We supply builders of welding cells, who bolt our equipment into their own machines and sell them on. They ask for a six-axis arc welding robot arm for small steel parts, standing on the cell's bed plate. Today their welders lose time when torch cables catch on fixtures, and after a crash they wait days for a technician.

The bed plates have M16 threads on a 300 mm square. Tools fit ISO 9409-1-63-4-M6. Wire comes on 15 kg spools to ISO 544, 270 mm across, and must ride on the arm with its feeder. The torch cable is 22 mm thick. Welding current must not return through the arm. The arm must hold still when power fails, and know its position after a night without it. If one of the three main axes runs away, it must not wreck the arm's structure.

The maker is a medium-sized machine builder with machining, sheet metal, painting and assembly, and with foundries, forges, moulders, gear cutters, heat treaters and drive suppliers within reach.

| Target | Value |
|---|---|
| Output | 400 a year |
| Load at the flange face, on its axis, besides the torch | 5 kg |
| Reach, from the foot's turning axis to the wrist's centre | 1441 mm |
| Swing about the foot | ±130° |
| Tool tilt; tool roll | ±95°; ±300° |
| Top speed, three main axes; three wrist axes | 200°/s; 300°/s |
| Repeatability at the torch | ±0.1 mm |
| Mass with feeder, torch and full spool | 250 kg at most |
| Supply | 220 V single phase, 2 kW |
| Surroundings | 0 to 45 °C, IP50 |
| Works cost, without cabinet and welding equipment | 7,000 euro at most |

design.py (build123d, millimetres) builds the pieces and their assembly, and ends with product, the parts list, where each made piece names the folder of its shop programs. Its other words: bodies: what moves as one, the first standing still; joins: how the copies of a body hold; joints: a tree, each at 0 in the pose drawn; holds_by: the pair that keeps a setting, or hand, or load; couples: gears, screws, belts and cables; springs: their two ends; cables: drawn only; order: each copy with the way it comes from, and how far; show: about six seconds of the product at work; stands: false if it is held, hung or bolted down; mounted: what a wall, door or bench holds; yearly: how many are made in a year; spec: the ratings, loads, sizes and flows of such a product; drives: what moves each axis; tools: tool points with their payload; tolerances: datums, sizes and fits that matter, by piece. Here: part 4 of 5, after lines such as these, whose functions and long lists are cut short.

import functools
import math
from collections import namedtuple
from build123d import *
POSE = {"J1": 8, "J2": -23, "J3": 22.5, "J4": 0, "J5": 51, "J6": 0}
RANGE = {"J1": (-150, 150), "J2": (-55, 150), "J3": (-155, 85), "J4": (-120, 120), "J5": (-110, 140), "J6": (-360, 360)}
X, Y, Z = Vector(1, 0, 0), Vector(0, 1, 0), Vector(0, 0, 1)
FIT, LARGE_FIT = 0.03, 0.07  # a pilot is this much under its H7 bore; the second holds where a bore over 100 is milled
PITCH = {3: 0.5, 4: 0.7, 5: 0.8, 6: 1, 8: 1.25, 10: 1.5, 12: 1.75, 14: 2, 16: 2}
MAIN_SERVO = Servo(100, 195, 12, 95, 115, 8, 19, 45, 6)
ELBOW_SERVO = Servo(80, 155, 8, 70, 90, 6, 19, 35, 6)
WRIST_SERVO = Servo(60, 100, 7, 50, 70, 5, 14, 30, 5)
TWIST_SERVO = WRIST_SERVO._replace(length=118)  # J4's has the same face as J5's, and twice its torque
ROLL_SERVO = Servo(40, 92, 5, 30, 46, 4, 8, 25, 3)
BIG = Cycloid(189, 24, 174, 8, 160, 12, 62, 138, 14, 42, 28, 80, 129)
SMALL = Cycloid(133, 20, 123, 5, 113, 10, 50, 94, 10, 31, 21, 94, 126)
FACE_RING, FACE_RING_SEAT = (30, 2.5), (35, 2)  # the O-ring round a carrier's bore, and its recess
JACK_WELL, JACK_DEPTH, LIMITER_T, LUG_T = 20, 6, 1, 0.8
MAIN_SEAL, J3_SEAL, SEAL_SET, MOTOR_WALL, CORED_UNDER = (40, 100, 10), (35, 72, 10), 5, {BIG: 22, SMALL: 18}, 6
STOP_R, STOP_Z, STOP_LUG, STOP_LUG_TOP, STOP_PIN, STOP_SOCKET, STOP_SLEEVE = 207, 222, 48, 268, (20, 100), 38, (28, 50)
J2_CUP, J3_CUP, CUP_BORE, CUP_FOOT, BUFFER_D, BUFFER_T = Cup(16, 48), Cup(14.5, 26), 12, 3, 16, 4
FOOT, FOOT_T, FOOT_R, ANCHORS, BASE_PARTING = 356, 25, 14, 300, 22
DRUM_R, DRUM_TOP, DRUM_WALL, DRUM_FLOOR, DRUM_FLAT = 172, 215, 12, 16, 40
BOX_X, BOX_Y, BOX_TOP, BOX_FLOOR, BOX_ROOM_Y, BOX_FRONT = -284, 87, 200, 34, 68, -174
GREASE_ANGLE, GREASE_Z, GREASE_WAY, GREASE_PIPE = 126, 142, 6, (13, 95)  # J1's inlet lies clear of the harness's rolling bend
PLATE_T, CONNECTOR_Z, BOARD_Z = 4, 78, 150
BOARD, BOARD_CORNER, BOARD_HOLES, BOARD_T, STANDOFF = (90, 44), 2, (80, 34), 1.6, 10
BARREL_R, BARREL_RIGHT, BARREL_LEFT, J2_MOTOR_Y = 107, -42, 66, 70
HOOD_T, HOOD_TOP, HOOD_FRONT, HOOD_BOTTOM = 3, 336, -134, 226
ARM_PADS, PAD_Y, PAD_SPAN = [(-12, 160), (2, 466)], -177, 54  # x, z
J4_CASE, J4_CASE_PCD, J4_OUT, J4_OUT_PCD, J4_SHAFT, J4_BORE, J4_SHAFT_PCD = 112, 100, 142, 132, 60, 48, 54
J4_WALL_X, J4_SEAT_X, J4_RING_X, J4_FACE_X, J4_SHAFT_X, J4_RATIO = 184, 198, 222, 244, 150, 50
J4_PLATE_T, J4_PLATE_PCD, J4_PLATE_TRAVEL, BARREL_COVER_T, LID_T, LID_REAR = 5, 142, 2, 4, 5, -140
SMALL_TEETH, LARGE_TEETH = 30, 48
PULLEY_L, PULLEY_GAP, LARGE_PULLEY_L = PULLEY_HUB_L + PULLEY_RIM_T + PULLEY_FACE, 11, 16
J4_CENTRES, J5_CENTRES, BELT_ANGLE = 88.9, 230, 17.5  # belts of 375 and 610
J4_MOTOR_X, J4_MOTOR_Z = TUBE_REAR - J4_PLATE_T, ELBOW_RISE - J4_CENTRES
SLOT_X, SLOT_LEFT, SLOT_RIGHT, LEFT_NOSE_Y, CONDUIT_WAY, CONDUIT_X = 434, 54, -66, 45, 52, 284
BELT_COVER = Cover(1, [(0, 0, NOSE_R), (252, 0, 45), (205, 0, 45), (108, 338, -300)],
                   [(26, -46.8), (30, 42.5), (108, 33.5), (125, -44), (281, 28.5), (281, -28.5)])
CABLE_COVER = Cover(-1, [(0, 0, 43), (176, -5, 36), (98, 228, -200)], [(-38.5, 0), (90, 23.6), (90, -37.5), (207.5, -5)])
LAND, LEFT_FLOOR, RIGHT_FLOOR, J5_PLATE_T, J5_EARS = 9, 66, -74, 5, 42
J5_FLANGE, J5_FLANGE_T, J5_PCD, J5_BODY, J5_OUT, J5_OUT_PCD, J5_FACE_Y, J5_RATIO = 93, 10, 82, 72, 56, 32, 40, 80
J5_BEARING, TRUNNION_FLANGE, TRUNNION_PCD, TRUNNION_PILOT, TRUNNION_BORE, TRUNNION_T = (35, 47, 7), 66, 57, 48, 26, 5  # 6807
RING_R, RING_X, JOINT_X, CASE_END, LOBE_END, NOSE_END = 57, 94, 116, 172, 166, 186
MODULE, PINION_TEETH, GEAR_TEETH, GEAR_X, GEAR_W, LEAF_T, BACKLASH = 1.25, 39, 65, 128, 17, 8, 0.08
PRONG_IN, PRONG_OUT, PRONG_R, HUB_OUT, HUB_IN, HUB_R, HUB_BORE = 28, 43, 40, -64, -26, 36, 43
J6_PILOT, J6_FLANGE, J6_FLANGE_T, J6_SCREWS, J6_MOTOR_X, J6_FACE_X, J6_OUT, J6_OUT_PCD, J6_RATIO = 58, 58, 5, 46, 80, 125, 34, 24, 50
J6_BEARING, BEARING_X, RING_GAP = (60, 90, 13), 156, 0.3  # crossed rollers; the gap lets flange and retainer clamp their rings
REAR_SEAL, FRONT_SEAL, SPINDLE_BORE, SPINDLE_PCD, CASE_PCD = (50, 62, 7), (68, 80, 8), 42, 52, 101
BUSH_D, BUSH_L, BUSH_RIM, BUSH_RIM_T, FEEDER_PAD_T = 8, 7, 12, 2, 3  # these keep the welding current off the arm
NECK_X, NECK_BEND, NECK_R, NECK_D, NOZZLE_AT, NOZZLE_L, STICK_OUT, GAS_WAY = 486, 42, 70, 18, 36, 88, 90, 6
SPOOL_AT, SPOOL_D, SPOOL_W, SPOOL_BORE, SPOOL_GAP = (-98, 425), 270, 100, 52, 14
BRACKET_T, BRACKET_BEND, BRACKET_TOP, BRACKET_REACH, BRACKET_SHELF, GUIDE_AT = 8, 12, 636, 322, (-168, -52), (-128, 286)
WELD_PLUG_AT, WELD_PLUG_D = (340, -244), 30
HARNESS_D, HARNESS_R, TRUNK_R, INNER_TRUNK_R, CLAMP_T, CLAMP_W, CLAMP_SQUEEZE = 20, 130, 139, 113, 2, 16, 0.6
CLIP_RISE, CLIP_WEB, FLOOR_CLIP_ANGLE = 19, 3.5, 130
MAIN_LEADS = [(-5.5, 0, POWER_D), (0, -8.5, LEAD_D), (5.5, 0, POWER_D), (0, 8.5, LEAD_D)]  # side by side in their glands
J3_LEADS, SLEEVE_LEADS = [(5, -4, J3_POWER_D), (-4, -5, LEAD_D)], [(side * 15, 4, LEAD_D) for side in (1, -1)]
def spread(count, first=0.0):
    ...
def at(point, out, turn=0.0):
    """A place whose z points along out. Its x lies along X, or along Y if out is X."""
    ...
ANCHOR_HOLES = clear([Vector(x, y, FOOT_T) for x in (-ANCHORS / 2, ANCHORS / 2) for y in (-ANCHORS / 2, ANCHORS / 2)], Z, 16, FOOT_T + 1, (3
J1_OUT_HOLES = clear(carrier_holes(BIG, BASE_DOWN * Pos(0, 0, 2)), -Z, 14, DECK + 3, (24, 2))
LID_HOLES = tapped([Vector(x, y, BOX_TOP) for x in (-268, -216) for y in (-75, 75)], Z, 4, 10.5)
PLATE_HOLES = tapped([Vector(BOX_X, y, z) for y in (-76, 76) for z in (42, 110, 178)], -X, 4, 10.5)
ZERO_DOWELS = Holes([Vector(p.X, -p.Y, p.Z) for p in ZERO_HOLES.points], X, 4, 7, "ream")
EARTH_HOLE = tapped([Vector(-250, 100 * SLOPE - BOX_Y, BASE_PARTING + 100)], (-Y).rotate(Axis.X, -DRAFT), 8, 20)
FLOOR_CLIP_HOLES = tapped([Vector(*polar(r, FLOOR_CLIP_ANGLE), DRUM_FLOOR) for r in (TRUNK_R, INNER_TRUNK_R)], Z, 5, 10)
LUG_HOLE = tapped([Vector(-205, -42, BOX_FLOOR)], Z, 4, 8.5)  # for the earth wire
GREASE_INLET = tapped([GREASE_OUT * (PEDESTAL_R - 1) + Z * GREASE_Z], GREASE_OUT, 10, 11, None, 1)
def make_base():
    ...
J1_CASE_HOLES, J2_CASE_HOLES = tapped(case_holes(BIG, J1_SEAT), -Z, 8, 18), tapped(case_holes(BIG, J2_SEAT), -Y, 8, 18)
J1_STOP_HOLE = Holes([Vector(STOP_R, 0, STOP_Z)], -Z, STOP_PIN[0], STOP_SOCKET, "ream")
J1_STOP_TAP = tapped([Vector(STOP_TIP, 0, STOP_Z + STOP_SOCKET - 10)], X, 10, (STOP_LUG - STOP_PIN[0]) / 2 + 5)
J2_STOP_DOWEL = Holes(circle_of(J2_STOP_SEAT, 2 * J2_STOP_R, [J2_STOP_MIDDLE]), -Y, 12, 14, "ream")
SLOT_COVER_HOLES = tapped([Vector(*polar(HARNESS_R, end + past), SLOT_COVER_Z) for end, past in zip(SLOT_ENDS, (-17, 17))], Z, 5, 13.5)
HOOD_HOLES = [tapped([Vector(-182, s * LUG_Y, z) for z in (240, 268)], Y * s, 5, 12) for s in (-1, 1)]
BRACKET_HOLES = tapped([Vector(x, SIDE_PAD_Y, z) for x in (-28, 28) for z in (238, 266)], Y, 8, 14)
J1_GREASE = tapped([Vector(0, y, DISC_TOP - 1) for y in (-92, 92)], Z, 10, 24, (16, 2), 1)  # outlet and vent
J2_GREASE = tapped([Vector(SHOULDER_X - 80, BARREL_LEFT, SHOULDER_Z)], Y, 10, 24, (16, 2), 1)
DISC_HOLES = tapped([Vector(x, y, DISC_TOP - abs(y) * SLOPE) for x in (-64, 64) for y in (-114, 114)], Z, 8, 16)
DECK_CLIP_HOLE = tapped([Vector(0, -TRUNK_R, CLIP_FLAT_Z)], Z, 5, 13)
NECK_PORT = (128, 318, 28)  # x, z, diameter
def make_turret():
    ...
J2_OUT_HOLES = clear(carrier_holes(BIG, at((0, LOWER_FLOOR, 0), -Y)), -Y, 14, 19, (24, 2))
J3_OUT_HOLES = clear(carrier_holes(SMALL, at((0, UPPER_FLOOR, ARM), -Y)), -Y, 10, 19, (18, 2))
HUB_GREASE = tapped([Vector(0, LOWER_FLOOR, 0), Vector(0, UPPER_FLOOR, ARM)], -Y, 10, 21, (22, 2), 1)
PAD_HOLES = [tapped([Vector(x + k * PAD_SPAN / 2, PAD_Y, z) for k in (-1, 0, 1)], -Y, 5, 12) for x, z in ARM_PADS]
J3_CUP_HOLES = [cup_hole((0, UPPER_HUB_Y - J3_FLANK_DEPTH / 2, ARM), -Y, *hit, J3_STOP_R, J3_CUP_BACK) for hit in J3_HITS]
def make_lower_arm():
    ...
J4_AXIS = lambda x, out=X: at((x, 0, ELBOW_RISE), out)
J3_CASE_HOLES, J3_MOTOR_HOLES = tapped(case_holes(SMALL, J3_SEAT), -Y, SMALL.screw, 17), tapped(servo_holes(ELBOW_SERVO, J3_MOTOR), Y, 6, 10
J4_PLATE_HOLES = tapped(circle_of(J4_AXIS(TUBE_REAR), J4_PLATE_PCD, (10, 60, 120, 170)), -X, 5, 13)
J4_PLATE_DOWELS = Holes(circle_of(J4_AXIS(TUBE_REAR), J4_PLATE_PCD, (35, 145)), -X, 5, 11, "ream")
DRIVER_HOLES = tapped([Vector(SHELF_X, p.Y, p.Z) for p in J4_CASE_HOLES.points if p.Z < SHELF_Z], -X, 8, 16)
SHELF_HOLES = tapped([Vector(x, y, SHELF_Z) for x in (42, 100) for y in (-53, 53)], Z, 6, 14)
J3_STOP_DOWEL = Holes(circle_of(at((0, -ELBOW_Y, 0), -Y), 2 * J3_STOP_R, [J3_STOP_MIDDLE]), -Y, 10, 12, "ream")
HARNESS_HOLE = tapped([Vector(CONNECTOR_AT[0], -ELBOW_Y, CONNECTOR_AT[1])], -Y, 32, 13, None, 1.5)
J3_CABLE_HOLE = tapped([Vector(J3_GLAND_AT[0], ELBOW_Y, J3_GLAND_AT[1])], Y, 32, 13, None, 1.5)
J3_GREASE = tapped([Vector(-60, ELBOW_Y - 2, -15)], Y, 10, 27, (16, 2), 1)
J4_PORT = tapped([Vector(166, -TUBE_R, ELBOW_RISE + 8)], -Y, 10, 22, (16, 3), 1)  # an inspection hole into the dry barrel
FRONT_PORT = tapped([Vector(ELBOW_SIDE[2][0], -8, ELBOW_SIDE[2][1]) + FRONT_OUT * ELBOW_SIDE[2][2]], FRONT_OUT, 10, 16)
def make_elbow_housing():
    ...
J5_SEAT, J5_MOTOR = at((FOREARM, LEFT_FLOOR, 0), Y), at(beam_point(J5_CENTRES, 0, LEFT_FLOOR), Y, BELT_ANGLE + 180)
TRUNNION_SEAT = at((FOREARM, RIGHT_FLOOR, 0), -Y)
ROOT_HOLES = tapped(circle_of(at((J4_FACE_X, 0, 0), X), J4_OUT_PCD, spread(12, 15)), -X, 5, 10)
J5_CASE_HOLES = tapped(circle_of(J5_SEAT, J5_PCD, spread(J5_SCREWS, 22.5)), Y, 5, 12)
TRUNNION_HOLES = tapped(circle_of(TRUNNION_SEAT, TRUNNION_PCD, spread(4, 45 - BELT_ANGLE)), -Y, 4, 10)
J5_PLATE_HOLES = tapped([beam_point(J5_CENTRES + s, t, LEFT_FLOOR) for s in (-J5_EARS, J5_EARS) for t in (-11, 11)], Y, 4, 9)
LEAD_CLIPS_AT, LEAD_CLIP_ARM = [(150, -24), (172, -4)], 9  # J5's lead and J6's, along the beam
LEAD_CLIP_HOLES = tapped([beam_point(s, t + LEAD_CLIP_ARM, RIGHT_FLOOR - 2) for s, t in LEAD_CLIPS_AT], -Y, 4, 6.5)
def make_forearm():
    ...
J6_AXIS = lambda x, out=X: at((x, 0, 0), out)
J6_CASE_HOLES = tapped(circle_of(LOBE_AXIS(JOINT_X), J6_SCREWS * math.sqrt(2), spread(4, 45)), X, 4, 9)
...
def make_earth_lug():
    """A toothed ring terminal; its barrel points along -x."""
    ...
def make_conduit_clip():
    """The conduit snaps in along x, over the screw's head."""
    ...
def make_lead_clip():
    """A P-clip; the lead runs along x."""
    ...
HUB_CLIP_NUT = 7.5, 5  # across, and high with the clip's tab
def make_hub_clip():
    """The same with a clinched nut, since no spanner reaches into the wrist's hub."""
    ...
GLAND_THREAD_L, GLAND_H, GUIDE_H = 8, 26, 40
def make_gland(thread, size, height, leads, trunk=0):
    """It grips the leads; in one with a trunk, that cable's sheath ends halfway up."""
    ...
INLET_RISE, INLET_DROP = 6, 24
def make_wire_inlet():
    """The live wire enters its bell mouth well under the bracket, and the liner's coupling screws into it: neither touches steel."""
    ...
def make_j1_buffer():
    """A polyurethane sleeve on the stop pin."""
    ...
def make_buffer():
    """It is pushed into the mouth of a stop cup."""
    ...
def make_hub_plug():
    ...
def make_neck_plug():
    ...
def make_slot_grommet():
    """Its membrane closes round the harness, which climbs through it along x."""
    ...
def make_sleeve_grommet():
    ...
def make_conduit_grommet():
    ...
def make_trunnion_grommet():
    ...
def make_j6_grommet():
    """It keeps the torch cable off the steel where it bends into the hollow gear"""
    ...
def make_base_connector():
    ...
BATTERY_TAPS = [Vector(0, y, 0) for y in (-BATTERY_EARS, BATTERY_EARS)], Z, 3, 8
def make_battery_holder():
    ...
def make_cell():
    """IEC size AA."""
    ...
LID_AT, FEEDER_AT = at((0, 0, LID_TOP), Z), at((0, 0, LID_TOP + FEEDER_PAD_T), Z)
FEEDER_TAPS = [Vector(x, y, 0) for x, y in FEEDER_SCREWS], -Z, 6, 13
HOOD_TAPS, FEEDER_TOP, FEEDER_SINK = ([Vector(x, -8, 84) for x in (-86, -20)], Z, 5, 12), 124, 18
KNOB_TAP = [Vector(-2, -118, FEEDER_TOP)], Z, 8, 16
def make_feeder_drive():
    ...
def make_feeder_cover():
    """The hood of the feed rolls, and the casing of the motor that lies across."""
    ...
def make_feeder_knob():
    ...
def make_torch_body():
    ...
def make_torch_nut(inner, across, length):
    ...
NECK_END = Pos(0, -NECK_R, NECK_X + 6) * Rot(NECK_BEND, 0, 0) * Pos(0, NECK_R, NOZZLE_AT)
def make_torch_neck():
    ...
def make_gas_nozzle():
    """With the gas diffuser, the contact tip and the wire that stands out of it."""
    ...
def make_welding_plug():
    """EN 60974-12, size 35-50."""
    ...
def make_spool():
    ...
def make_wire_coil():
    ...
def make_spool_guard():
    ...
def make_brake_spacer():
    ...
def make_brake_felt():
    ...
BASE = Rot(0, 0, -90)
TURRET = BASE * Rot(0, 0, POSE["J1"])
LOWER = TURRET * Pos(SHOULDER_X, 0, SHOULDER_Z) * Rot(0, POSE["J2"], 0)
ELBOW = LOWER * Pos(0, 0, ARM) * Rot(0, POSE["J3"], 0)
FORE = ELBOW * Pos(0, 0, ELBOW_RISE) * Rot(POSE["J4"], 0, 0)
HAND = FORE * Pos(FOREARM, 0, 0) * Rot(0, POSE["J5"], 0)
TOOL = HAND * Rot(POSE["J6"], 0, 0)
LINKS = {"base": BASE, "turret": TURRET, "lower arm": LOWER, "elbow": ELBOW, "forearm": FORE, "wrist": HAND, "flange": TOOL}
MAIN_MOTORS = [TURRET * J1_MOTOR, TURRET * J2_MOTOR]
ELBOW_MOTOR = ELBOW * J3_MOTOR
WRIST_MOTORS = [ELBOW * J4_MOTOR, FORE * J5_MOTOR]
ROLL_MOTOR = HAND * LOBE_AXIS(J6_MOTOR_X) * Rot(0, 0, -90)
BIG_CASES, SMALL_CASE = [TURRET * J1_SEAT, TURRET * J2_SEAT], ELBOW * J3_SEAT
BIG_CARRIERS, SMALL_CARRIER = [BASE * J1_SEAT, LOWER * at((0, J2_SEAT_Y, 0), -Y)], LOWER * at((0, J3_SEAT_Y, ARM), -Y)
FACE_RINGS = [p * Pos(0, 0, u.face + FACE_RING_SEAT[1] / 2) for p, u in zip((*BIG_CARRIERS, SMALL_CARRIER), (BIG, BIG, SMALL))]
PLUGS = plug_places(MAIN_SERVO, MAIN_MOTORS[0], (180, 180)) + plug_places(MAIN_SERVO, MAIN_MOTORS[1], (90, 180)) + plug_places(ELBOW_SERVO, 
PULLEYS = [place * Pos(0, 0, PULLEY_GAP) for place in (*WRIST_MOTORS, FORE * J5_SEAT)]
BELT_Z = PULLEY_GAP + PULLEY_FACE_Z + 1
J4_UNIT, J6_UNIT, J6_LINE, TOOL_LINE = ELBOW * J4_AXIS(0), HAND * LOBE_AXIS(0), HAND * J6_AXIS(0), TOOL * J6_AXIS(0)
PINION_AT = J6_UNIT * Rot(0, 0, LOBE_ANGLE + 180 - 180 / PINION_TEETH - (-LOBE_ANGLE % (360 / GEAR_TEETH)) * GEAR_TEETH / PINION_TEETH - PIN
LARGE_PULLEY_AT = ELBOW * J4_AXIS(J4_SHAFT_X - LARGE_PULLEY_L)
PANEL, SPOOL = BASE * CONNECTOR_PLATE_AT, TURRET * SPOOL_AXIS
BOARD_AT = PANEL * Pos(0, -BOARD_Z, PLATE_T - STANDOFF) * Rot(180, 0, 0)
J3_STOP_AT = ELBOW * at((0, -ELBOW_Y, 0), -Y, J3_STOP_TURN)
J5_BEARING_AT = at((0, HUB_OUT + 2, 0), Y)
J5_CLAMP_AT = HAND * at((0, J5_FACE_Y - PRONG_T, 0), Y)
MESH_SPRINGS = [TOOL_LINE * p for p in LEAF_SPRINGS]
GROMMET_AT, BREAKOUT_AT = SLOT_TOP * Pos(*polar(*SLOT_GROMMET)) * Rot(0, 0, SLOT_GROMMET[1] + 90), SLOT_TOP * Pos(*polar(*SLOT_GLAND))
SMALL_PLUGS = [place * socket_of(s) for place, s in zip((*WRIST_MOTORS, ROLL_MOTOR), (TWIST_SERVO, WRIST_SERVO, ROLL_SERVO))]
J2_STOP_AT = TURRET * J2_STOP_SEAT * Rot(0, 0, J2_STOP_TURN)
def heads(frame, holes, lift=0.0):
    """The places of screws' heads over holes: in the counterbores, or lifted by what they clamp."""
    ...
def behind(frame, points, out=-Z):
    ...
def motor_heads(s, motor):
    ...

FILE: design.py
CLIPS = [p * Rot(0, 0, FLOOR_CLIP_ANGLE - 90) for p in heads(BASE, FLOOR_CLIP_HOLES)] + heads(TURRET, DECK_CLIP_HOLE)
LEAD_CLIPS = [p * Rot(0, 0, 180 - BELT_ANGLE) for p in heads(FORE, LEAD_CLIP_HOLES)]
HUB_CLIP = HAND * at((LEAD_WAY_X, HUB_CLIP_AT[0] - LEAD_CLIP_ARM, HUB_CLIP_AT[1]), X, -90)
J2_CUPS, J3_CUPS = ([heads(frame, holes)[0] for holes in ends] for frame, ends in ((J2_STOP_AT, J2_CUP_HOLES), (LOWER, J3_CUP_HOLES)))
BUFFERS = [p * Pos(0, 0, cup.length) for cup, places in ((J2_CUP, J2_CUPS), (J3_CUP, J3_CUPS)) for p in places]
BUSHES = behind(ELBOW * SHELF_AT, FEEDER_TAPS[0]) + heads(TOOL_LINE, ADAPTER_SCREWS)
# name: body, thread, length, places. Those in turning pieces, the set screws and those of the welding kit are set with thread locker.
SCREWS = {
    "Panel screw": ("base", 4, 12, heads(BASE, PLATE_HOLES, PLATE_T)),
    "Box lid screw": ("base", 4, 12, heads(BASE, LID_HOLES, PLATE_T)),
    "Connector screw": ("base", 4, 8, [PANEL * Pos(u, v, PLATE_T + 4) for u, v in CONNECTOR_SCREWS]),
    "Board screw": ("base", 3, 10, [BOARD_AT * Pos(u, v + BOARD_Z, BOARD_T) for u, v in STANDOFFS]),
    "Battery screw": ("base", 3, 10, [BASE * Pos(BATTERY_X, p.Y, BOX_TOP + PLATE_T) for p in BATTERY_TAPS[0]]),
    "Zero block screw": ("base", 4, 16, heads(BASE * ZERO_AT, ZERO_SCREWS)),
    "Earth screw": ("base", 4, 8, heads(BASE, LUG_HOLE, LUG_T)),
    "Floor clip screw": ("base", 5, 12, [p * Pos(0, 0, CLIP_WEB) for p in CLIPS[:2]]),
    "Deck clip screw": ("turret", 5, 12, [CLIPS[2] * Pos(0, 0, CLIP_WEB)]),
    "Slot cover screw": ("turret", 5, 12, heads(TURRET, SLOT_COVER_HOLES, SLOT_COVER_T)),
    "J1 carrier screw": ("base", 14, 40, heads(BASE, J1_OUT_HOLES)),
    "J1 case screw": ("turret", 8, 40, heads(TURRET, J1_CASE_HOLES, BIG.thick)),
    "J1 motor screw": ("turret", 8, 25, motor_heads(MAIN_SERVO, MAIN_MOTORS[0])),
    "J1 gear screw": ("J1 rotor", 6, 35, [MAIN_MOTORS[0] * Pos(0, 0, input_end(BIG))]),
    "J2 case screw": ("turret", 8, 40, heads(TURRET, J2_CASE_HOLES, BIG.thick)),
    "J2 stop screw": ("turret", 10, 25, heads(J2_STOP_AT, J2_STOP_SCREWS)),
    "J2 cup screw": ("turret", 6, 12, [p * Pos(0, 0, CUP_FOOT) for p in J2_CUPS]),
    "J2 motor screw": ("turret", 8, 25, motor_heads(MAIN_SERVO, MAIN_MOTORS[1])),
    "J2 gear screw": ("J2 rotor", 6, 35, [MAIN_MOTORS[1] * Pos(0, 0, input_end(BIG))]),
    "Hood screw": ("turret", 5, 12, [p for holes in HOOD_HOLES for p in heads(TURRET, holes, HOOD_T)]),
    "Bracket screw, thread lock": ("turret", 8, 20, heads(TURRET, BRACKET_HOLES, BRACKET_T)),
    "Spindle screw": ("turret", 12, 30, behind(SPOOL, [Vector(0, 0, -BRACKET_T)])),
    "J2 carrier screw": ("lower arm", 14, 35, heads(LOWER, J2_OUT_HOLES)),
    "J3 carrier screw": ("lower arm", 10, 30, heads(LOWER, J3_OUT_HOLES)),
    "J3 cup screw": ("lower arm", 6, 12, [p * Pos(0, 0, CUP_FOOT) for p in J3_CUPS]),
    "Harness clamp screw": ("lower arm", 5, 12, [p for holes in PAD_HOLES for p in heads(LOWER, holes, CLAMP_T)[::2]]),
    "J3 case screw": ("elbow", SMALL.screw, 35, heads(ELBOW, J3_CASE_HOLES, SMALL.thick)),
    "J3 motor screw": ("elbow", 6, 16, motor_heads(ELBOW_SERVO, ELBOW_MOTOR)),
    "J3 gear screw": ("J3 rotor", 6, 60, [ELBOW_MOTOR * Pos(0, 0, input_end(SMALL))]),
    "J3 stop screw": ("elbow", 10, 30, heads(J3_STOP_AT, J3_STOP_SCREWS)),
    "J4 case screw": ("elbow", 5, 25, behind(J4_UNIT, on_circle(J4_WALL_X, J4_CASE_PCD, spread(12, 15)))),
    "J4 motor screw": ("elbow", 5, 12, motor_heads(WRIST_SERVO, WRIST_MOTORS[0])),
    "J4 plate screw": ("elbow", 5, 20, heads(ELBOW, J4_PLATE_HOLES, J4_PLATE_T + BARREL_COVER_T)),
    "J4 pulley screw": ("J4 input", 3, 20, heads(LARGE_PULLEY_AT, LARGE_PULLEY_HOLES)),
    "Sleeve screw": ("elbow", 4, 12, heads(ELBOW * BARREL_COVER_AT, SLEEVE_HOLES, LIMITER_T)),
    "Shelf screw, thread lock": ("elbow", 6, 16, heads(ELBOW, SHELF_HOLES, LID_T)),
    "Feeder screw, thread lock": ("elbow", 6, 20, [p * Pos(0, 0, BUSH_RIM_T) for p in BUSHES[:4]]),
    "Feeder cover screw": ("elbow", 5, 30, [ELBOW * FEEDER_AT * Pos(p.X, p.Y, FEEDER_TOP - FEEDER_SINK) for p in HOOD_TAPS[0]]),
    "J4 output screw": ("forearm", 5, 30, heads(FORE, ROOT_HOLES, J4_FACE_X - J4_RING_X)),
    "J5 case screw": ("forearm", 5, 20, heads(FORE, J5_CASE_HOLES, J5_FLANGE_T)),
    "J5 motor screw": ("forearm", 5, 12, motor_heads(WRIST_SERVO, WRIST_MOTORS[1])),
    "J5 plate screw": ("forearm", 4, 12, heads(FORE, J5_PLATE_HOLES, J5_PLATE_T)),
    "Trunnion screw": ("forearm", 4, 12, heads(FORE, TRUNNION_HOLES, TRUNNION_T)),
    "Lead clip screw": ("forearm", 4, 6, [p * Pos(0, 0, LIMITER_T) for p in LEAD_CLIPS]),
    "Belt cover screw": ("forearm", 3, 10, heads(FORE * cover_at(BELT_COVER), cover_screws(BELT_COVER))),
    "Cable cover screw": ("forearm", 3, 10, heads(FORE * cover_at(CABLE_COVER), cover_screws(CABLE_COVER))),
    "J5 output screw": ("wrist", 6, 20, heads(J5_CLAMP_AT, J5_CLAMP_HOLES)),
    "Hub clip screw": ("wrist", 4, 10, heads(HAND, HUB_CLIP_HOLE)),
    "J6 motor screw": ("wrist", 4, 12, motor_heads(ROLL_SERVO, ROLL_MOTOR)),
    "J6 case screw": ("wrist", 4, 12, heads(HAND, J6_CASE_HOLES, J6_FLANGE_T)),
    "Gear case screw": ("wrist", 4, 35, heads(HAND, CASE_SCREWS_IN)),
    "Retainer screw": ("wrist", 4, 16, heads(J6_LINE, RETAINER_SCREWS)),
    "Lobe cap screw": ("wrist", 3, 10, heads(HAND * LOBE_CAP_AT, LOBE_CAP_SCREWS)),
    "Pinion screw": ("J6 pinion", 4, 20, heads(PINION_AT, PINION_HOLES)),
    "Flange screw": ("flange", 4, 35, heads(TOOL_LINE, FLANGE_SCREWS)),
    "Adapter screw": ("flange", 6, 20, [p * Pos(0, 0, BUSH_RIM_T) for p in BUSHES[4:]]),
    "Holder screw": ("flange", 5, 25, heads(TOOL, HOLDER_SCREWS)),
    "Torch clamp screw": ("flange", 4, 35, heads(TOOL, CAP_SCREWS)),
    "Sensor arm screw": ("flange", 4, 16, heads(TOOL, CAP_SIDE_HOLES, BRACKET_T)),
}
# each with its finish; the others are 8.8, and plated
CLASS_12_9 = {**dict.fromkeys(("J2 stop screw", "J3 case screw", "J5 output screw", "Pinion screw"), "blackened steel"),
              **dict.fromkeys(("J1 carrier screw", "J2 carrier screw", "J3 carrier screw"), "zinc flake steel")}
GREASE_PLUGS = [p for frame, holes in ((TURRET, J1_GREASE), (TURRET, J2_GREASE), (LOWER, HUB_GREASE), (ELBOW, J3_GREASE), (ELBOW, J4_PORT), (HAND, J6_GREASE))
                for p in heads(frame, holes)] + heads(BASE, GREASE_INLET, GREASE_PIPE[1])


def screws(name):
    _, d, length, places = SCREWS[name]
    return [place * make_cap_screw(d, length) for place in places]


def several(places, piece):
    return [place * piece for place in places]


if __name__ == "__main__":
    assembly = Compound(children=[
        BASE * make_base(),  # Base-1
        *several(heads(BASE, ANCHOR_HOLES), make_washer(16)),  # Anchor washer
        *several(heads(BASE, ANCHOR_HOLES, 3), make_anchor_bolt()),  # Anchor bolt
        BASE * Pos(0, 0, DRUM_TOP - 4) * make_dust_seal(),  # Dust seal-1
        BASE * ZERO_AT * make_zero_block(),  # Zero block-1
        *several(heads(BASE, ZERO_DOWELS, -6), make_dowel(4, 12)),  # Zero block dowel
        *several(heads(BASE, EARTH_HOLE), make_earth_stud()),  # Earth terminal
        *several(heads(BASE, LUG_HOLE), make_earth_lug()),  # Earth lug
        *several(heads(BASE, GREASE_INLET), make_grease_pipe()),  # Grease pipe
        *several(CLIPS, make_conduit_clip()),  # Conduit clip
        PANEL * make_connector_plate(),  # Connector plate-1
        PANEL * Pos(0, -CONNECTOR_Z, PLATE_T) * make_base_connector(),  # Base connector-1
        *several(behind(PANEL, [Vector(u, v, PLATE_T) for u, v in STANDOFFS]), make_standoff()),  # Standoff
        BOARD_AT * make_battery_board(),  # Battery board-1
        BASE * BOX_LID_AT * make_box_lid(),  # Box lid-1
        BASE * Pos(BATTERY_X, 0, BOX_TOP) * make_battery_holder(),  # Battery holder-1
        BASE * at((BATTERY_X, -CELL_L / 2, BOX_TOP - CELL_DROP), Y) * make_cell(),  # Encoder battery-1
        TURRET * make_turret(),  # Turret-1
        TURRET * SLOT_COVER_AT * make_slot_cover(),  # Slot cover-1
        GROMMET_AT * make_slot_grommet(),  # Slot grommet-1
        BREAKOUT_AT * make_gland(32, 40, GLAND_H, MAIN_LEADS, HARNESS_D),  # Breakout gland-1
        TURRET * at((NECK_PORT[0], BARREL_RIGHT + 15, NECK_PORT[1]), -Y) * make_neck_plug(),  # Neck plug-1
        *several(heads(TURRET, DISC_HOLES, -1), make_set_screw(8, 10)),  # Disc plug
        TURRET * make_cable_hood(),  # Cable hood-1
        *several(heads(TURRET, J1_STOP_HOLE, -STOP_SOCKET), make_dowel(*STOP_PIN)),  # J1 stop pin
        *several(heads(TURRET, J1_STOP_TAP, 12 - (STOP_LUG - STOP_PIN[0]) / 2), make_set_screw(10, 12)),  # Stop pin screw
        *several(heads(TURRET, J1_STOP_HOLE, 8), make_j1_buffer()),  # J1 buffer
        J2_STOP_AT * make_j2_stop(),  # J2 stop-1
        *several(heads(TURRET, J2_STOP_DOWEL, -13), make_dowel(12, 24)),  # J2 stop dowel
        *several(J2_CUPS, make_j2_stop_cup()),  # J2 stop cup
        *several(BIG_CASES, make_cycloid_case(BIG)),  # Main reducer case
        *several(BIG_CARRIERS, make_cycloid_carrier(BIG)),  # Main reducer carrier
        *several([p * Pos(0, 0, -BIG.spigot / 2) for p in BIG_CASES], make_o_ring(BIG)),  # Main O-ring
        *several(MAIN_MOTORS, make_input_gear(BIG, MAIN_SERVO, MAIN_SEAL)),  # Main input gear
        *several(MAIN_MOTORS, make_servo_stator(MAIN_SERVO)),  # Main motor stator
        *several(MAIN_MOTORS, make_servo_rotor(MAIN_SERVO)),  # Main motor rotor
        *several(MAIN_MOTORS, make_servo_brake(MAIN_SERVO)),  # Main motor brake
        *several(MAIN_MOTORS, make_servo_encoder(MAIN_SERVO)),  # Main motor encoder
        *several(PLUGS[:4], make_motor_plug()),  # Main motor plug
        *several([p * Pos(0, 0, SEAL_SET) for p in MAIN_MOTORS], make_lip_seal(*MAIN_SEAL)),  # Main input seal
        *several(GREASE_PLUGS, make_grease_plug()),  # Grease plug
        LOWER * make_lower_arm(),  # Lower arm-1
        *several(J3_CUPS, make_j3_stop_cup()),  # J3 stop cup
        *several(BUFFERS, make_buffer()),  # Buffer pad
        *several(FACE_RINGS, make_face_ring()),  # Carrier O-ring
        *several([LOWER * at((x, PAD_Y, z), -Y) for x, z in ARM_PADS], make_harness_clamp()),  # Harness clamp
        ELBOW * make_elbow_housing(),  # Elbow housing-1
        SMALL_CASE * make_cycloid_case(SMALL),  # J3 reducer case-1
        SMALL_CARRIER * make_cycloid_carrier(SMALL),  # J3 reducer carrier-1
        SMALL_CASE * Pos(0, 0, -SMALL.spigot / 2) * make_o_ring(SMALL),  # J3 O-ring-1
        ELBOW_MOTOR * make_input_gear(SMALL, ELBOW_SERVO, J3_SEAL),  # J3 input gear-1
        ELBOW_MOTOR * Pos(0, 0, SEAL_SET) * make_lip_seal(*J3_SEAL),  # J3 input seal-1
        ELBOW_MOTOR * make_servo_stator(ELBOW_SERVO),  # J3 motor stator-1
        ELBOW_MOTOR * make_servo_rotor(ELBOW_SERVO),  # J3 motor rotor-1
        ELBOW_MOTOR * make_servo_brake(ELBOW_SERVO),  # J3 motor brake-1
        ELBOW_MOTOR * make_servo_encoder(ELBOW_SERVO),  # J3 motor encoder-1
        *several(PLUGS[4:], make_motor_plug()),  # J3 motor plug
        J3_STOP_AT * make_j3_stop(),  # J3 stop-1
        *several(heads(ELBOW, J3_STOP_DOWEL, -11), make_dowel(10, 20)),  # J3 stop dowel
        *several(heads(ELBOW, HARNESS_HOLE), make_elbow_connector()),  # Elbow connector
        *several(heads(ELBOW, J3_CABLE_HOLE), make_gland(32, 40, GLAND_H, J3_LEADS)),  # J3 cable gland
        *several(heads(ELBOW, DRIVER_HOLES), make_set_screw(8, 8)),  # Driver hole plug
        *several(heads(ELBOW, FRONT_PORT, -1), make_set_screw(10, 10)),  # Port plug
        J4_UNIT * make_j4_circular_spline(),  # J4 circular spline-1
        FORE * at((0, 0, 0), X) * make_j4_flexspline(),  # J4 flexspline-1
        J4_UNIT * make_j4_wave_generator(),  # J4 wave generator-1
        LARGE_PULLEY_AT * make_large_pulley(),  # J4 pulley-1
        ELBOW * J4_AXIS(J4_MOTOR_X + BELT_Z) * Rot(0, 0, -90) * make_belt(LARGE_TEETH, J4_CENTRES),  # J4 belt-1
        ELBOW * J4_PLATE_AT * make_j4_motor_plate(),  # J4 motor plate-1

        *several(heads(ELBOW, J4_PLATE_DOWELS, -10), make_dowel(5, 20)),  # Barrel dowel
        ELBOW * BARREL_COVER_AT * make_barrel_cover(),  # Barrel cover-1
        ELBOW * BARREL_COVER_AT * make_cable_sleeve(),  # Cable sleeve-1
        ELBOW * BARREL_COVER_AT * Pos(0, 0, -2) * make_sleeve_grommet(),  # Sleeve grommet-1
        *several(heads(ELBOW * BARREL_COVER_AT, SLEEVE_HOLES), make_limiter(SLEEVE_HOLES, 4, SLEEVE_T)),  # Small limiter
        WRIST_MOTORS[0] * make_servo_stator(TWIST_SERVO),  # J4 motor stator-1
        WRIST_MOTORS[0] * make_servo_rotor(TWIST_SERVO),  # J4 motor rotor-1
        WRIST_MOTORS[0] * make_servo_brake(TWIST_SERVO),  # J4 motor brake-1
        WRIST_MOTORS[0] * make_servo_encoder(TWIST_SERVO),  # J4 motor encoder-1
        SMALL_PLUGS[0] * make_small_plug(),  # J4 motor plug-1
        WRIST_MOTORS[1] * make_servo_stator(WRIST_SERVO),  # J5 motor stator-1
        WRIST_MOTORS[1] * make_servo_rotor(WRIST_SERVO),  # J5 motor rotor-1
        WRIST_MOTORS[1] * make_servo_brake(WRIST_SERVO),  # J5 motor brake-1
        WRIST_MOTORS[1] * make_servo_encoder(WRIST_SERVO),  # J5 motor encoder-1
        SMALL_PLUGS[1] * make_small_plug(),  # J5 motor plug-1
        *several(PULLEYS, make_motor_pulley()),  # Motor pulley
        *several([p * Pos(0, 0, PULLEY_L) for p in PULLEYS[:2]], make_pulley_ring()),  # Pulley ring
        *several([heads(p, SET_SCREW_HOLE, -1)[0] for p in PULLEYS], make_set_screw(4, 5)),  # Pulley set screw
        ELBOW * SHELF_AT * make_feeder_plate(),  # Feeder plate-1
        *several([ELBOW * LID_AT * Pos(*p) for p in LID_SOCKETS], make_wrist_connector()),  # Wrist connector
        ELBOW * LID_AT * make_feeder_pad(),  # Feeder pad-1
        *several(BUSHES, make_insulating_bush()),  # Insulating bush
        ELBOW * FEEDER_AT * make_feeder_drive(),  # Feeder drive-1
        ELBOW * FEEDER_AT * make_feeder_cover(),  # Feeder cover-1
        ELBOW * FEEDER_AT * Pos(KNOB_TAP[0][0]) * make_feeder_knob(),  # Feeder knob-1
        FORE * make_forearm(),  # Forearm-1
        FORE * at((CONDUIT_X, 0, 0), X) * make_conduit_grommet(),  # Conduit grommet-1
        *several(LEAD_CLIPS, make_lead_clip()),  # Lead clip
        FORE * cover_at(BELT_COVER) * make_belt_cover(),  # Belt cover-1
        FORE * cover_at(CABLE_COVER) * make_cable_cover(),  # Cable cover-1
        FORE * J5_MOTOR * make_j5_motor_plate(),  # J5 motor plate-1
        FORE * J5_SEAT * Rot(0, 0, BELT_ANGLE + 180) * Pos(0, 0, BELT_Z) * make_belt(SMALL_TEETH, J5_CENTRES),  # J5 belt-1
        FORE * J5_SEAT * make_j5_circular_spline(),  # J5 circular spline-1
        HAND * at((0, LEFT_FLOOR, 0), Y) * make_j5_flexspline(),  # J5 flexspline-1
        FORE * J5_SEAT * make_j5_wave_generator(),  # J5 wave generator-1
        FORE * TRUNNION_SEAT * make_trunnion(),  # Trunnion-1
        FORE * TRUNNION_SEAT * Pos(0, 0, TRUNNION_T) * make_trunnion_grommet(),  # Trunnion grommet-1
        HAND * J5_BEARING_AT * make_bearing_ring(J5_BEARING, 1),  # J5 bearing inner ring-1
        HAND * J5_BEARING_AT * make_bearing_ring(J5_BEARING, -1),  # J5 bearing outer ring-1
        HAND * make_wrist_housing(),  # Wrist housing-1
        J5_CLAMP_AT * make_j5_clamp_plate(),  # J5 clamp plate-1
        HUB_CLIP * make_hub_clip(),  # Hub clip-1
        HAND * at((0, HUB_IN, 0), Y) * make_hub_plug(),  # Hub plug-1
        HAND * LOBE_CAP_AT * make_lobe_cap(),  # Lobe cap-1
        ROLL_MOTOR * make_servo_stator(ROLL_SERVO),  # J6 motor stator-1
        ROLL_MOTOR * make_servo_rotor(ROLL_SERVO),  # J6 motor rotor-1
        ROLL_MOTOR * make_servo_brake(ROLL_SERVO),  # J6 motor brake-1
        ROLL_MOTOR * make_servo_encoder(ROLL_SERVO),  # J6 motor encoder-1
        SMALL_PLUGS[2] * make_small_plug(),  # J6 motor plug-1
        J6_UNIT * make_j6_circular_spline(),  # J6 circular spline-1
        PINION_AT * make_j6_flexspline(),  # J6 flexspline-1
        J6_UNIT * Rot(0, 0, -90) * make_j6_wave_generator(),  # J6 wave generator-1
        PINION_AT * make_j6_pinion(),  # J6 pinion-1
        TOOL_LINE * make_j6_gear(),  # J6 gear-1
        *several(heads(TOOL_LINE, LEAF_PIN_HOLES, -LEAF_PIN_HOLES.depth), make_dowel(*LEAF_PIN)),  # Gear pin
        TOOL_LINE * Rot(0, 0, LEAF_SET) * make_gear_leaf(),  # Gear leaf-1
        *several(MESH_SPRINGS, make_mesh_spring()),  # Mesh spring
        TOOL_LINE * Pos(0, 0, GEAR_X - CIRCLIP[2]) * make_circlip(),  # Circlip-1
        TOOL_LINE * Pos(0, 0, SPINDLE_REAR) * make_j6_grommet(),  # J6 grommet-1
        HAND * make_gear_case(),  # Gear case-1
        *several(heads(HAND, CASE_DOWELS, -6), make_dowel(4, 12)),  # Gear case dowel
        J6_LINE * Pos(0, 0, BEARING_X) * make_bearing_ring(J6_BEARING, 1),  # J6 bearing inner ring-1
        J6_LINE * Pos(0, 0, BEARING_X) * make_bearing_ring(J6_BEARING, -1),  # J6 bearing outer ring-1
        J6_LINE * make_bearing_retainer(),  # Bearing retainer-1
        HAND * J6_AXIS(JOINT_X - REAR_SEAL[2]) * make_lip_seal(*REAR_SEAL),  # Rear seal-1
        HAND * J6_AXIS(NOSE_END, -X) * make_lip_seal(*FRONT_SEAL),  # Front seal-1
        TOOL_LINE * make_tool_flange(),  # Tool flange-1
        *several(heads(TOOL_LINE, TOOL_PIN, -6), make_dowel(TOOL_PIN.d - FIT, 16)),  # Tool dowel
        TOOL_LINE * make_insulating_cup(),  # Insulating cup-1
        TOOL_LINE * make_torch_adapter(),  # Torch adapter-1
        TOOL * make_torch_holder(),  # Torch holder-1
        *several(heads(TOOL_LINE, TONGUE_DOWELS, -8), make_dowel(5, 20)),  # Holder dowel
        *several(heads(TOOL, TORCH_KEY, -15), make_dowel(5, 20)),  # Torch dowel
        TOOL * make_torch_clamp(),  # Torch clamp-1
        TOOL * SENSOR_ARM_AT * make_sensor_arm(),  # Sensor arm-1
        TOOL_LINE * make_torch_body(),  # Torch body-1
        TOOL_LINE * Pos(0, 0, 288) * make_torch_nut(24, 32, 20),  # Torch cable nut-1
        TOOL_LINE * Pos(0, 0, 468) * make_torch_nut(NECK_D, 24, 18),  # Torch neck nut-1
        TOOL_LINE * make_torch_neck(),  # Torch neck-1
        TOOL_LINE * NECK_END * make_gas_nozzle(),  # Gas nozzle-1
        TURRET * make_spool_bracket(),  # Spool bracket-1
        *several(heads(TURRET, GUIDE_HOLE), make_wire_inlet()),  # Wire inlet
        *several(heads(TURRET, GUIDE_HOLE, INLET_RISE), make_gland(12, 22, GUIDE_H, [(0, 0, 8)])),  # Wire guide
        SPOOL * make_spool_guard(),  # Spool guard-1
        SPOOL * make_spool_spindle(),  # Spool spindle-1
        SPOOL * Pos(0, 0, SPOOL_GAP) * make_spool(),  # Spool-1
        SPOOL * Pos(0, 0, SPOOL_GAP) * make_wire_coil(),  # Wire coil-1
        SPOOL * Pos(0, 0, FELT_Z) * make_brake_felt(),  # Brake felt-1
        SPOOL * make_spool_hub(),  # Spool hub-1
        *several(heads(SPOOL, DRIVE_PIN_HOLE, FELT_Z + FELT_T - SPOOL_GAP), make_dowel(8, 16)),  # Drive pin
        SPOOL * Pos(0, 0, HUB_FLOOR) * make_keyed_washer(),  # Keyed washer-1
        SPOOL * Pos(0, 0, SPRING_Z) * make_brake_spacer(),  # Brake spacer-1
        SPOOL * Pos(0, 0, SPRING_Z) * make_brake_spring(),  # Brake spring-1
        SPOOL * Pos(0, 0, SPRING_END) * make_washer(12),  # Brake washer-1
        SPOOL * Pos(0, 0, SPRING_END + WASHERS[12][3]) * make_lock_nut(),  # Brake nut-1
        SPOOL * Pos(0, 0, KNOB_Z) * make_spool_knob(),  # Spool knob-1
        BASE * at((*WELD_PLUG_AT, WELD_PLUG_D / 2), X) * make_welding_plug(),  # Welding plug-1
        *screws("Panel screw"),  # Panel screw
        *screws("Box lid screw"),  # Box lid screw
        *screws("Connector screw"),  # Connector screw
        *screws("Board screw"),  # Board screw
        *screws("Battery screw"),  # Battery screw
        *screws("Zero block screw"),  # Zero block screw
        *screws("Earth screw"),  # Earth screw
        *screws("Floor clip screw"),  # Floor clip screw
        *screws("Deck clip screw"),  # Deck clip screw
        *screws("Slot cover screw"),  # Slot cover screw
        *screws("J1 carrier screw"),  # J1 carrier screw
        *screws("J1 case screw"),  # J1 case screw
        *screws("J1 motor screw"),  # J1 motor screw
        *screws("J1 gear screw"),  # J1 gear screw
        *screws("J2 case screw"),  # J2 case screw
        *screws("J2 stop screw"),  # J2 stop screw
        *screws("J2 cup screw"),  # J2 cup screw
        *screws("J2 motor screw"),  # J2 motor screw
        *screws("J2 gear screw"),  # J2 gear screw
        *screws("Hood screw"),  # Hood screw
        *screws("Bracket screw, thread lock"),  # Bracket screw, thread lock
        *screws("Spindle screw"),  # Spindle screw
        *screws("J2 carrier screw"),  # J2 carrier screw
        *screws("J3 carrier screw"),  # J3 carrier screw
        *screws("J3 cup screw"),  # J3 cup screw
        *screws("Harness clamp screw"),  # Harness clamp screw
        *screws("J3 case screw"),  # J3 case screw
        *screws("J3 motor screw"),  # J3 motor screw
        *screws("J3 gear screw"),  # J3 gear screw
        *screws("J3 stop screw"),  # J3 stop screw
        *screws("J4 case screw"),  # J4 case screw
        *screws("J4 motor screw"),  # J4 motor screw
        *screws("J4 plate screw"),  # J4 plate screw
        *screws("J4 pulley screw"),  # J4 pulley screw
        *screws("Sleeve screw"),  # Sleeve screw
        *screws("Shelf screw, thread lock"),  # Shelf screw, thread lock
        *screws("Feeder screw, thread lock"),  # Feeder screw, thread lock
        *screws("Feeder cover screw"),  # Feeder cover screw
        *screws("J4 output screw"),  # J4 output screw
        *screws("J5 case screw"),  # J5 case screw
        *screws("J5 motor screw"),  # J5 motor screw
        *screws("J5 plate screw"),  # J5 plate screw
        *screws("Trunnion screw"),  # Trunnion screw
        *screws("Lead clip screw"),  # Lead clip screw
        *screws("Belt cover screw"),  # Belt cover screw
        *screws("Cable cover screw"),  # Cable cover screw
        *screws("J5 output screw"),  # J5 output screw
        *screws("Hub clip screw"),  # Hub clip screw
        *screws("J6 motor screw"),  # J6 motor screw
        *screws("J6 case screw"),  # J6 case screw
        *screws("Gear case screw"),  # Gear case screw
        *screws("Retainer screw"),  # Retainer screw
        *screws("Lobe cap screw"),  # Lobe cap screw
        *screws("Pinion screw"),  # Pinion screw
        *screws("Flange screw"),  # Flange screw
        *screws("Adapter screw"),  # Adapter screw
        *screws("Holder screw"),  # Holder screw
        *screws("Torch clamp screw"),  # Torch clamp screw
        *screws("Sensor arm screw"),  # Sensor arm screw
    ])


# ================================================================ product
def each(name, count=None):
    return [f"{name}-{k + 1}" for k in range(count or len(SCREWS[name][3]))]


def one(*names):
    return [f"{name}-1" for name in names]


def spot(frame, point=(0, 0, 0)):
    return [round(v, 3) for v in (frame * Pos(point)).position]


def way(frame, direction):
    return [round(v, 6) for v in (frame * Pos(Vector(direction).normalized())).position - frame.position]


CREAM, BLACK, STEEL = "#e2dcc6 paint", "#1c1c20 paint", "steel"
IRON, CAST_ALLOY, ALLOY, SHEET, GEAR_STEEL = "cast iron", "aluminium A356", "aluminium 6061-T6", "mild steel S235", "alloy steel 42CrMo4"
MADE = {
    "Base": (IRON, CREAM), "Turret": (IRON, CREAM), "Lower arm": (IRON, CREAM),
    "Elbow housing": (CAST_ALLOY, CREAM), "Forearm": (CAST_ALLOY, CREAM), "Wrist housing": (CAST_ALLOY, CREAM),
    "Connector plate": (SHEET, CREAM), "Box lid": (SHEET, CREAM), "Cable hood": (SHEET, CREAM), "J4 motor plate": (SHEET, CREAM),
    "Feeder plate": (SHEET, CREAM),
    "J5 motor plate": (SHEET, "zinc steel"), "Harness clamp": (SHEET, "zinc steel"), "Spool bracket": (SHEET, BLACK),
    "Sensor arm": ("aluminium 5052-H32", BLACK), "Lobe cap": (ALLOY, CREAM),
    "Belt cover": (ALLOY, CREAM), "Cable cover": (ALLOY, "#2f6bb8 paint"), "Gear case": (ALLOY, CREAM), "Bearing retainer": (ALLOY, CREAM),
    "Zero block": (ALLOY, CREAM),
    "Motor pulley": (ALLOY, "aluminium"), "Pulley ring": (ALLOY, "aluminium"), "J4 pulley": (ALLOY, "aluminium"), "Spool spindle": (ALLOY, "aluminium"),
    "Torch adapter": (ALLOY, "aluminium"), "Torch holder": (ALLOY, "aluminium"), "Torch clamp": (ALLOY, "aluminium"),
    "J6 pinion": (GEAR_STEEL, STEEL), "J6 gear": (GEAR_STEEL, STEEL), "Trunnion": ("steel C45", "blackened steel"),
    "Tool flange": ("steel C45", "blackened steel"),
    "Cable sleeve": ("acetal (POM)", "white plastic"), "J3 stop": ("steel C45", CREAM),
    "Insulating cup": ("phenolic laminate", "black plastic"),
    "Battery board": ("FR4", "green"), "J2 stop": ("steel C45", CREAM),
    "Slot cover": (SHEET, CREAM), "Barrel cover": (SHEET, CREAM), "Keyed washer": (SHEET, "zinc steel"), "Brake spring": ("stainless steel 304", STEEL),
    **{name: ("acetal (POM)", "black plastic") for name in ("Feeder pad", "Spool hub", "Spool knob")},
    "J2 stop cup": (SHEET, CREAM), "J3 stop cup": (SHEET, CREAM), "J5 clamp plate": ("steel C45", "blackened steel"),
    "Gear leaf": (GEAR_STEEL, STEEL), "Mesh spring": ("spring steel", STEEL),
}


def bought(name, grams=None, finish=STEEL, material="steel", threads=()):
    return {"bought": name, "finish": finish, "material": material, **({"grams": grams} if grams else {}), **({"threads": list(threads)} if threads else {})}


def stud(d, length, pitch=None):
    return [thread(True, d, pitch or PITCH[d], 0, -length)]


def thread(male, d, pitch, start, end):
    return {"male": male, "d": d, "pitch": pitch, "from": [0, 0, start], "to": [0, 0, end]}


MADE_THREADS = {"Spool hub": [thread(False, KNOB_THREAD, KNOB_PITCH, HUB_END, HUB_END - HUB_THREAD.depth)],
                "Spool knob": [thread(True, KNOB_THREAD, KNOB_PITCH, -KNOB_REACH, KNOB_THREAD_L - KNOB_REACH)]}


def servo(label, s, rating, grams):
    name = f"AC servo motor {rating}, 220 V, 3000 rpm (5000 rpm in short runs), with 24 V brake and multi-turn absolute encoder"
    shaft_end = unit_taps([Vector(0, 0, s.reach)], Z, 6, 18) if s.shaft > 14 else ()
    parts = {"stator": bought(name, round(0.55 * grams), BLACK, "aluminium"), "rotor": bought(name, round(0.22 * grams), threads=shaft_end),
             "brake": bought(name, round(0.17 * grams), BLACK), "encoder": bought(name, round(0.06 * grams), BLACK, "aluminium"),
             "plug": bought(name, 60, "nickel", "zinc") if s.shaft > 14 else bought(name, 14, "black plastic", "PA6")}
    return {f"{label} motor {part}": entry for part, entry in parts.items()}


def cycloid(label, u, rating, grams):
    name = f"compact cycloidal reducer {rating}, ratio {u.ratio}, with main bearings and output seal"
    return {f"{label} reducer case": bought(name, round(0.34 * grams)),
            f"{label} reducer carrier": bought(name, round(0.63 * grams), threads=unit_taps(*carrier_taps(u))),
            f"{label} input gear": bought(name, round(0.03 * grams)),
            f"{label} O-ring": bought(f"O-ring {u.body - 2 * O_GROOVE[0]}x{O_RING} NBR", 3, "black rubber", "rubber NBR")}


def strain_wave(label, size, ratio, grams, rigid=(), flexible=(), generator=(), special=""):
    name = f"strain wave reducer size {size}, ratio {ratio}, with crossed roller bearing{special}"
    shares = {32: (0.35, 0.4, 0.25), 20: (0.55, 0.3, 0.15), 14: (0.7, 0.2, 0.1)}[size]  # of the unit's mass
    return {f"{label} {part}": bought(name, round(share * grams), threads=[t for group in taps for t in unit_taps(*group)])
            for part, share, taps in zip(("circular spline", "flexspline", "wave generator"), shares, (rigid, flexible, generator))}


def lip_seal(shaft, outer, width):
    return bought(f"shaft seal {shaft}x{outer}x{width} NBR", round((outer ** 2 - shaft ** 2) * width / 1000), "black rubber", "rubber NBR")


FEEDER, TORCH = "wire feeder with four rolls and gear motor 24 V 80 W", "MIG torch 350 A, air cooled, with shock sensor"
WIRE = "welding wire ER70S-6 1.2 mm, 15 kg on a D270 spool"
BOUGHT = {
    **servo("Main", MAIN_SERVO, "2 kW 6.4 N m (brake 10 N m)", 6400), **servo("J3", ELBOW_SERVO, "750 W 2.4 N m (brake 3.2 N m)", 3400),
    **servo("J4", TWIST_SERVO, "400 W 1.27 N m (brake 1.5 N m)", 1600), **servo("J5", WRIST_SERVO, "200 W 0.64 N m (brake 1.3 N m)", 1300),
    **servo("J6", ROLL_SERVO, "100 W 0.32 N m (brake 0.32 N m)", 600),
    **cycloid("Main", BIG, "784 N m (1960 peak)", 9300), **cycloid("J3", SMALL, "245 N m (612 peak)", 3800),
    **strain_wave("J4", 32, J4_RATIO, 3200, [J4_CASE_TAPS], (), [J4_SHAFT_TAPS], f" and a hollow shaft {J4_SHAFT}x{J4_BORE} made to order"),
    **strain_wave("J5", 20, J5_RATIO, 980, (), [J5_OUT_TAPS]), **strain_wave("J6", 14, J6_RATIO, 520, [J6_MOTOR_TAPS], [J6_OUT_TAPS]),
    **{f"J5 bearing {ring} ring": bought("ball bearing 6807-2RS 35x47x7", 15) for ring in ("inner", "outer")},
    **{f"J6 bearing {ring} ring": bought("crossed roller bearing RB6013 60x90x13", 150) for ring in ("inner", "outer")},
    "J4 belt": bought("toothed belt HTD 375-5M-9, 5 mm pitch", 14, "black rubber", "rubber"),
    "J5 belt": bought("toothed belt HTD 610-5M-9, 5 mm pitch", 22, "black rubber", "rubber"),
    "Main input seal": lip_seal(*MAIN_SEAL), "J3 input seal": lip_seal(*J3_SEAL), "Rear seal": lip_seal(*REAR_SEAL), "Front seal": lip_seal(*FRONT_SEAL),
    "Dust seal": bought("axial lip seal 320 NBR", 25, "black rubber", "rubber NBR"),
    "J1 stop pin": {"bought": "ISO2338 {}x{}".format(*STOP_PIN)}, "Stop pin screw": {"bought": "ISO4026 M10x12", "finish": "blackened steel"},
    "J1 buffer": bought("polyurethane tube 20x28x50, 95 Shore A", 18, "black rubber", "TPU"),
    "Buffer pad": bought(f"polyurethane push-in buffer {BUFFER_D}x{BUFFER_T} for a {CUP_BORE} hole, 95 Shore A", 1.5, "black rubber", "TPU"),
    "Circlip": {**bought("circlip DIN 471 50x2", 10, "blackened steel", "spring steel"), "flexible": True},
    "Grease pipe": bought("grease nipple extension M10x1, {1} long".format(*GREASE_PIPE), 80, "zinc steel",
                          threads=stud(10, 9, 1) + [thread(False, 10, 1, GREASE_PIPE[1], GREASE_PIPE[1] - 10)]),
    "Grease plug": bought("screw plug DIN 908 M10x1, with captive seal", 7, "zinc steel", threads=stud(10, 8, 1)),
    "Earth lug": bought("toothed ring terminal M4 for 2.5 mm2", 2, "tin", "copper"),
    "Conduit clip": bought("conduit clip for 20 mm, one screw M5", 5, "black plastic", "PA6"),
    "Carrier O-ring": {"bought": "ORING {}x{}".format(*FACE_RING)}, "Brake felt": bought("felt washer 25x72x2", 2, "grey felt", "felt"),
    "Disc plug": {"bought": "ISO4026 M8x10", "finish": "zinc steel"},
    "Earth terminal": bought("earth terminal M8", 35, "zinc steel", threads=stud(8, 14)),
    "Insulating bush": bought("flanged insulating bush M6, 8x7, glass epoxy", 1, "#c9c48a plastic", "FR4"),
    "Lead clip": bought("P-clip 7, one screw M4", 2, "zinc steel"),
    "Hub clip": bought("P-clip 7 with a captive nut M4", 3, "zinc steel", threads=[thread(False, 4, 0.7, 0, HUB_CLIP_NUT[1])]),
    "Small limiter": bought("flanged compression limiter M4, 6.5x5", None, "zinc steel"),
    "Slot grommet": bought("membrane grommet 36, flame retardant", 5, "black rubber", "rubber CR"),
    "Conduit grommet": bought("membrane grommet 52, flame retardant", 8, "black rubber", "rubber CR"),
    "Sleeve grommet": bought("slit sealing insert 41, with three holes", 5, "black rubber", "rubber CR"),
    "Neck plug": bought("sealing cap 28", 2, "#e2dcc6 plastic", "TPE"),
    "Trunnion grommet": bought("push-in bushing 26", 3, "black plastic", "TPE"), "J6 grommet": bought("push-in bushing 42", 5, "black plastic", "TPE"),
    "Hub plug": bought("sealing cap 43", 4, "#e2dcc6 plastic", "TPE"),
    "Elbow connector": bought("keyed M40 hybrid socket with its plug: 16 poles 630 V 16 A, 32 poles 3 A", 160, BLACK, "aluminium", stud(32, 6, 1.5)),
    "Wrist connector": bought("keyed angled M17 hybrid socket with its plug: 4 poles 630 V 9 A, 8 poles 3 A", 45, "nickel", "zinc", stud(16, 8, 1.5)),
    "J3 cable gland": bought("split gland M32x1.5 for two cables", 28, "black plastic", "PA6", stud(32, GLAND_THREAD_L, 1.5)),
    "Breakout gland": bought("split gland M32x1.5 for four cables", 28, "black plastic", "PA6", stud(32, GLAND_THREAD_L, 1.5)),
    "Wire guide": bought("wire liner coupling M12x1.5", 45, "nickel", "brass", stud(12, GLAND_THREAD_L, 1.5)),
    "Wire inlet": bought("insulating wire inlet M20x1.5", 12, "white plastic", "PA6", stud(20, 12, 1.5) + [thread(False, 12, 1.5, INLET_RISE, -5)]),
    "Base connector": bought("modular heavy-duty connector 24B, keyed: 6 poles 690 V 40 A, 20 poles 500 V 16 A, 50 poles 4 A, earth", 420, "grey paint",
                             "aluminium"),
    "Battery holder": bought("clip holder for one AA cell, with two leads and a keyed plug", 12, "black plastic", "PA6", unit_taps(*BATTERY_TAPS)),
    "Encoder battery": bought("primary lithium cell ER14505, AA, 3.6 V 2.6 Ah", 18, "#7a4fa0 plastic"),
    "Feeder drive": bought(FEEDER, 1900, "aluminium", "aluminium", unit_taps(*FEEDER_TAPS) + unit_taps(*HOOD_TAPS)),
    "Feeder cover": bought(FEEDER, 2000, "#2b55d0 paint", "aluminium", unit_taps(*KNOB_TAP)),
    "Feeder knob": bought("knurled knob M8", 30, "black plastic", "PA6", stud(8, 12)),
    "Torch body": bought(TORCH, 750, "black plastic", "PA6"), "Torch cable nut": bought(TORCH, 70, "brass", "brass"),
    "Torch neck nut": bought(TORCH, 30, "brass", "brass"),
    "Torch neck": bought(TORCH, 150, "black plastic", "copper"), "Gas nozzle": bought(TORCH, 130, "#77777a paint", "copper"),
    "Welding plug": bought("welding cable plug 35-50, 400 A", 110, "black rubber", "brass"),
    "Spool": bought(WIRE, 700, "#2c2c33 plastic", "PS"), "Wire coil": bought(WIRE, 15000, "copper", "steel"),
    "Spool guard": bought("dust cover for D270 spools", 370, "clear", "PC"), "Brake spacer": bought("spacer sleeve 12.2x15x18", None, "zinc steel"),
    "Brake washer": {"bought": "ISO7089 M12"}, "Brake nut": {"bought": "ISO7040 M12"}, "Drive pin": {"bought": "ISO2338 8x16"},
    "Anchor bolt": bought("anchor screw M16, 50 long, class 12.9", None, "blackened steel", threads=stud(16, FOOT_T + 1)),
    "Anchor washer": {"bought": "ISO7089 M16"}, "Standoff": {"bought": f"STANDOFF M3x{STANDOFF}"}, "Pulley set screw": {"bought": "ISO4026 M4x5"},
    "Port plug": {"bought": "ISO4026 M10x10", "finish": "blackened steel"}, "Driver hole plug": {"bought": "ISO4026 M8x8", "finish": "zinc steel"},
    **{name: {"bought": "ISO2338 4x12"} for name in ("Gear case dowel", "Zero block dowel", "Gear pin")},
    "J2 stop dowel": {"bought": "ISO2338 12x24"}, "J3 stop dowel": {"bought": "ISO2338 10x20"},
    **{name: {"bought": "ISO2338 5x20"} for name in ("Barrel dowel", "Holder dowel", "Torch dowel")},
    "Tool dowel": bought("zirconia dowel pin 6 e7 x 16", 3, "white plastic", "ceramic"),
    **{name: {"bought": f"ISO4762 M{d}x{length}" + " 12.9" * (name in CLASS_12_9), "finish": CLASS_12_9.get(name, "zinc steel")}
       for name, (_, d, length, _) in SCREWS.items()},
}


def motor_case(label, k=1):
    return [f"{label} motor {part}-{k}" for part in ("stator", "brake", "encoder", *(["plug"] if label in ("J4", "J5", "J6") else []))]


def pulley(k):
    """Only the motors' pulleys have a second rim, so that a belt slides on over the driven one."""
    return [f"{part}-{k}" for part in ("Motor pulley", "Pulley set screw", "Pulley ring")[:2 if k == 3 else 3]]


TORCH_PARTS = one("Torch body", "Torch cable nut", "Torch neck nut", "Torch neck", "Gas nozzle")
FEEDER_PARTS = one("Feeder drive", "Feeder cover", "Feeder knob")
BRAKE_PARTS = "Keyed washer", "Brake spacer", "Brake spring", "Brake washer", "Brake nut"
BODIES = {
    "base": one("Base", "Main reducer carrier"),
    "turret": one("Turret", "Slot cover", "Slot grommet", "Breakout gland", "Neck plug", "Cable hood", "J1 stop pin", "Stop pin screw", "J1 buffer", "J2 stop",
                  "J2 stop dowel", "Spool bracket", "Wire inlet", "Wire guide", "Spool guard", "Spool spindle", *BRAKE_PARTS, "Brake felt")
    + ["Conduit clip-3"] + each("Disc plug", 4) + each("Main reducer case", 2) + each("Main O-ring", 2) + each("Main input seal", 2) + each("Grease plug", 3)
    + each("J2 stop cup", 2) + each("Buffer pad", 2) + each("Main motor plug", 4) + motor_case("Main") + motor_case("Main", 2),
    "spool": one("Spool", "Wire coil", "Spool hub", "Drive pin", "Spool knob"),
    "J1 rotor": one("Main motor rotor", "Main input gear"),
    "J2 rotor": ["Main motor rotor-2", "Main input gear-2"],
    "lower arm": one("Lower arm", "J3 reducer carrier") + ["Main reducer carrier-2", "Grease plug-4", "Grease plug-5", "Carrier O-ring-2", "Carrier O-ring-3"]
    + each("J3 stop cup", 2) + each("Buffer pad", 4)[2:] + each("Harness clamp", 2),
    "elbow": one("Elbow housing", "J3 reducer case", "J3 O-ring", "J3 stop", "J3 stop dowel", "Elbow connector", "J3 cable gland", "Port plug",
                 "J4 circular spline", "J4 belt", "J4 motor plate", "Barrel cover", "Cable sleeve", "Sleeve grommet", "Feeder plate", "Feeder pad")
    + ["J3 input seal-1", "Grease plug-6", "Grease plug-7"] + each("Driver hole plug", 4) + each("Barrel dowel", 2) + each("Small limiter", 3)
    + each("J3 motor plug", 2) + each("Wrist connector", 2) + each("Insulating bush", 4) + motor_case("J3") + motor_case("J4") + FEEDER_PARTS,
    "J3 rotor": one("J3 motor rotor", "J3 input gear"),
    "J4 input": one("J4 wave generator", "J4 pulley"),
    "J4 rotor": ["J4 motor rotor-1"] + pulley(1),
    "forearm": one("Forearm", "J4 flexspline", "Belt cover", "Cable cover", "J5 motor plate", "J5 belt", "J5 circular spline", "Trunnion", "Trunnion grommet",
                   "J5 bearing inner ring", "Conduit grommet") + each("Lead clip", 2) + motor_case("J5"),
    "J5 input": ["J5 wave generator-1"] + pulley(3),
    "J5 rotor": ["J5 motor rotor-1"] + pulley(2),
    "wrist": one("Wrist housing", "J5 flexspline", "J5 bearing outer ring", "Hub plug", "Lobe cap", "J6 circular spline", "Gear case", "J6 bearing outer ring",
                 "Bearing retainer", "Rear seal", "Front seal", "J5 clamp plate", "Hub clip")
    + ["Grease plug-8"] + each("Gear case dowel", 2) + motor_case("J6"),
    "J6 pinion": one("J6 flexspline", "J6 pinion"),
    "J6 rotor": one("J6 motor rotor", "J6 wave generator"),
    "flange": one("Tool flange", "J6 gear", "J6 bearing inner ring", "Tool dowel", "Insulating cup", "Torch adapter", "Torch holder", "Torch clamp",
                  "Torch dowel", "Sensor arm", "Gear leaf", "Circlip", "J6 grommet")
    + each("Gear pin", 3) + each("Mesh spring", 3) + each("Holder dowel", 2) + each("Insulating bush", 8)[4:] + TORCH_PARTS,
}
for screw, (body, *_) in SCREWS.items():
    BODIES[body] += each(screw)


def axis(name, on, moves, direction):
    frame = LINKS[moves]
    return {"name": name, "type": "hinge", "on": on, "moves": moves, "at": spot(frame), "axis": way(frame, direction),
            "range": [end - POSE[name] for end in RANGE[name]]}


def spins(name, on, place, direction=Z):
    return {"name": name, "type": "hinge", "on": on, "moves": name, "at": spot(place), "axis": way(place, direction)}

def geared(follows, drive, ratio, *between):
    return {"follows": follows, "drive": drive, "ratio": ratio, "between": list(between), "unit": True}
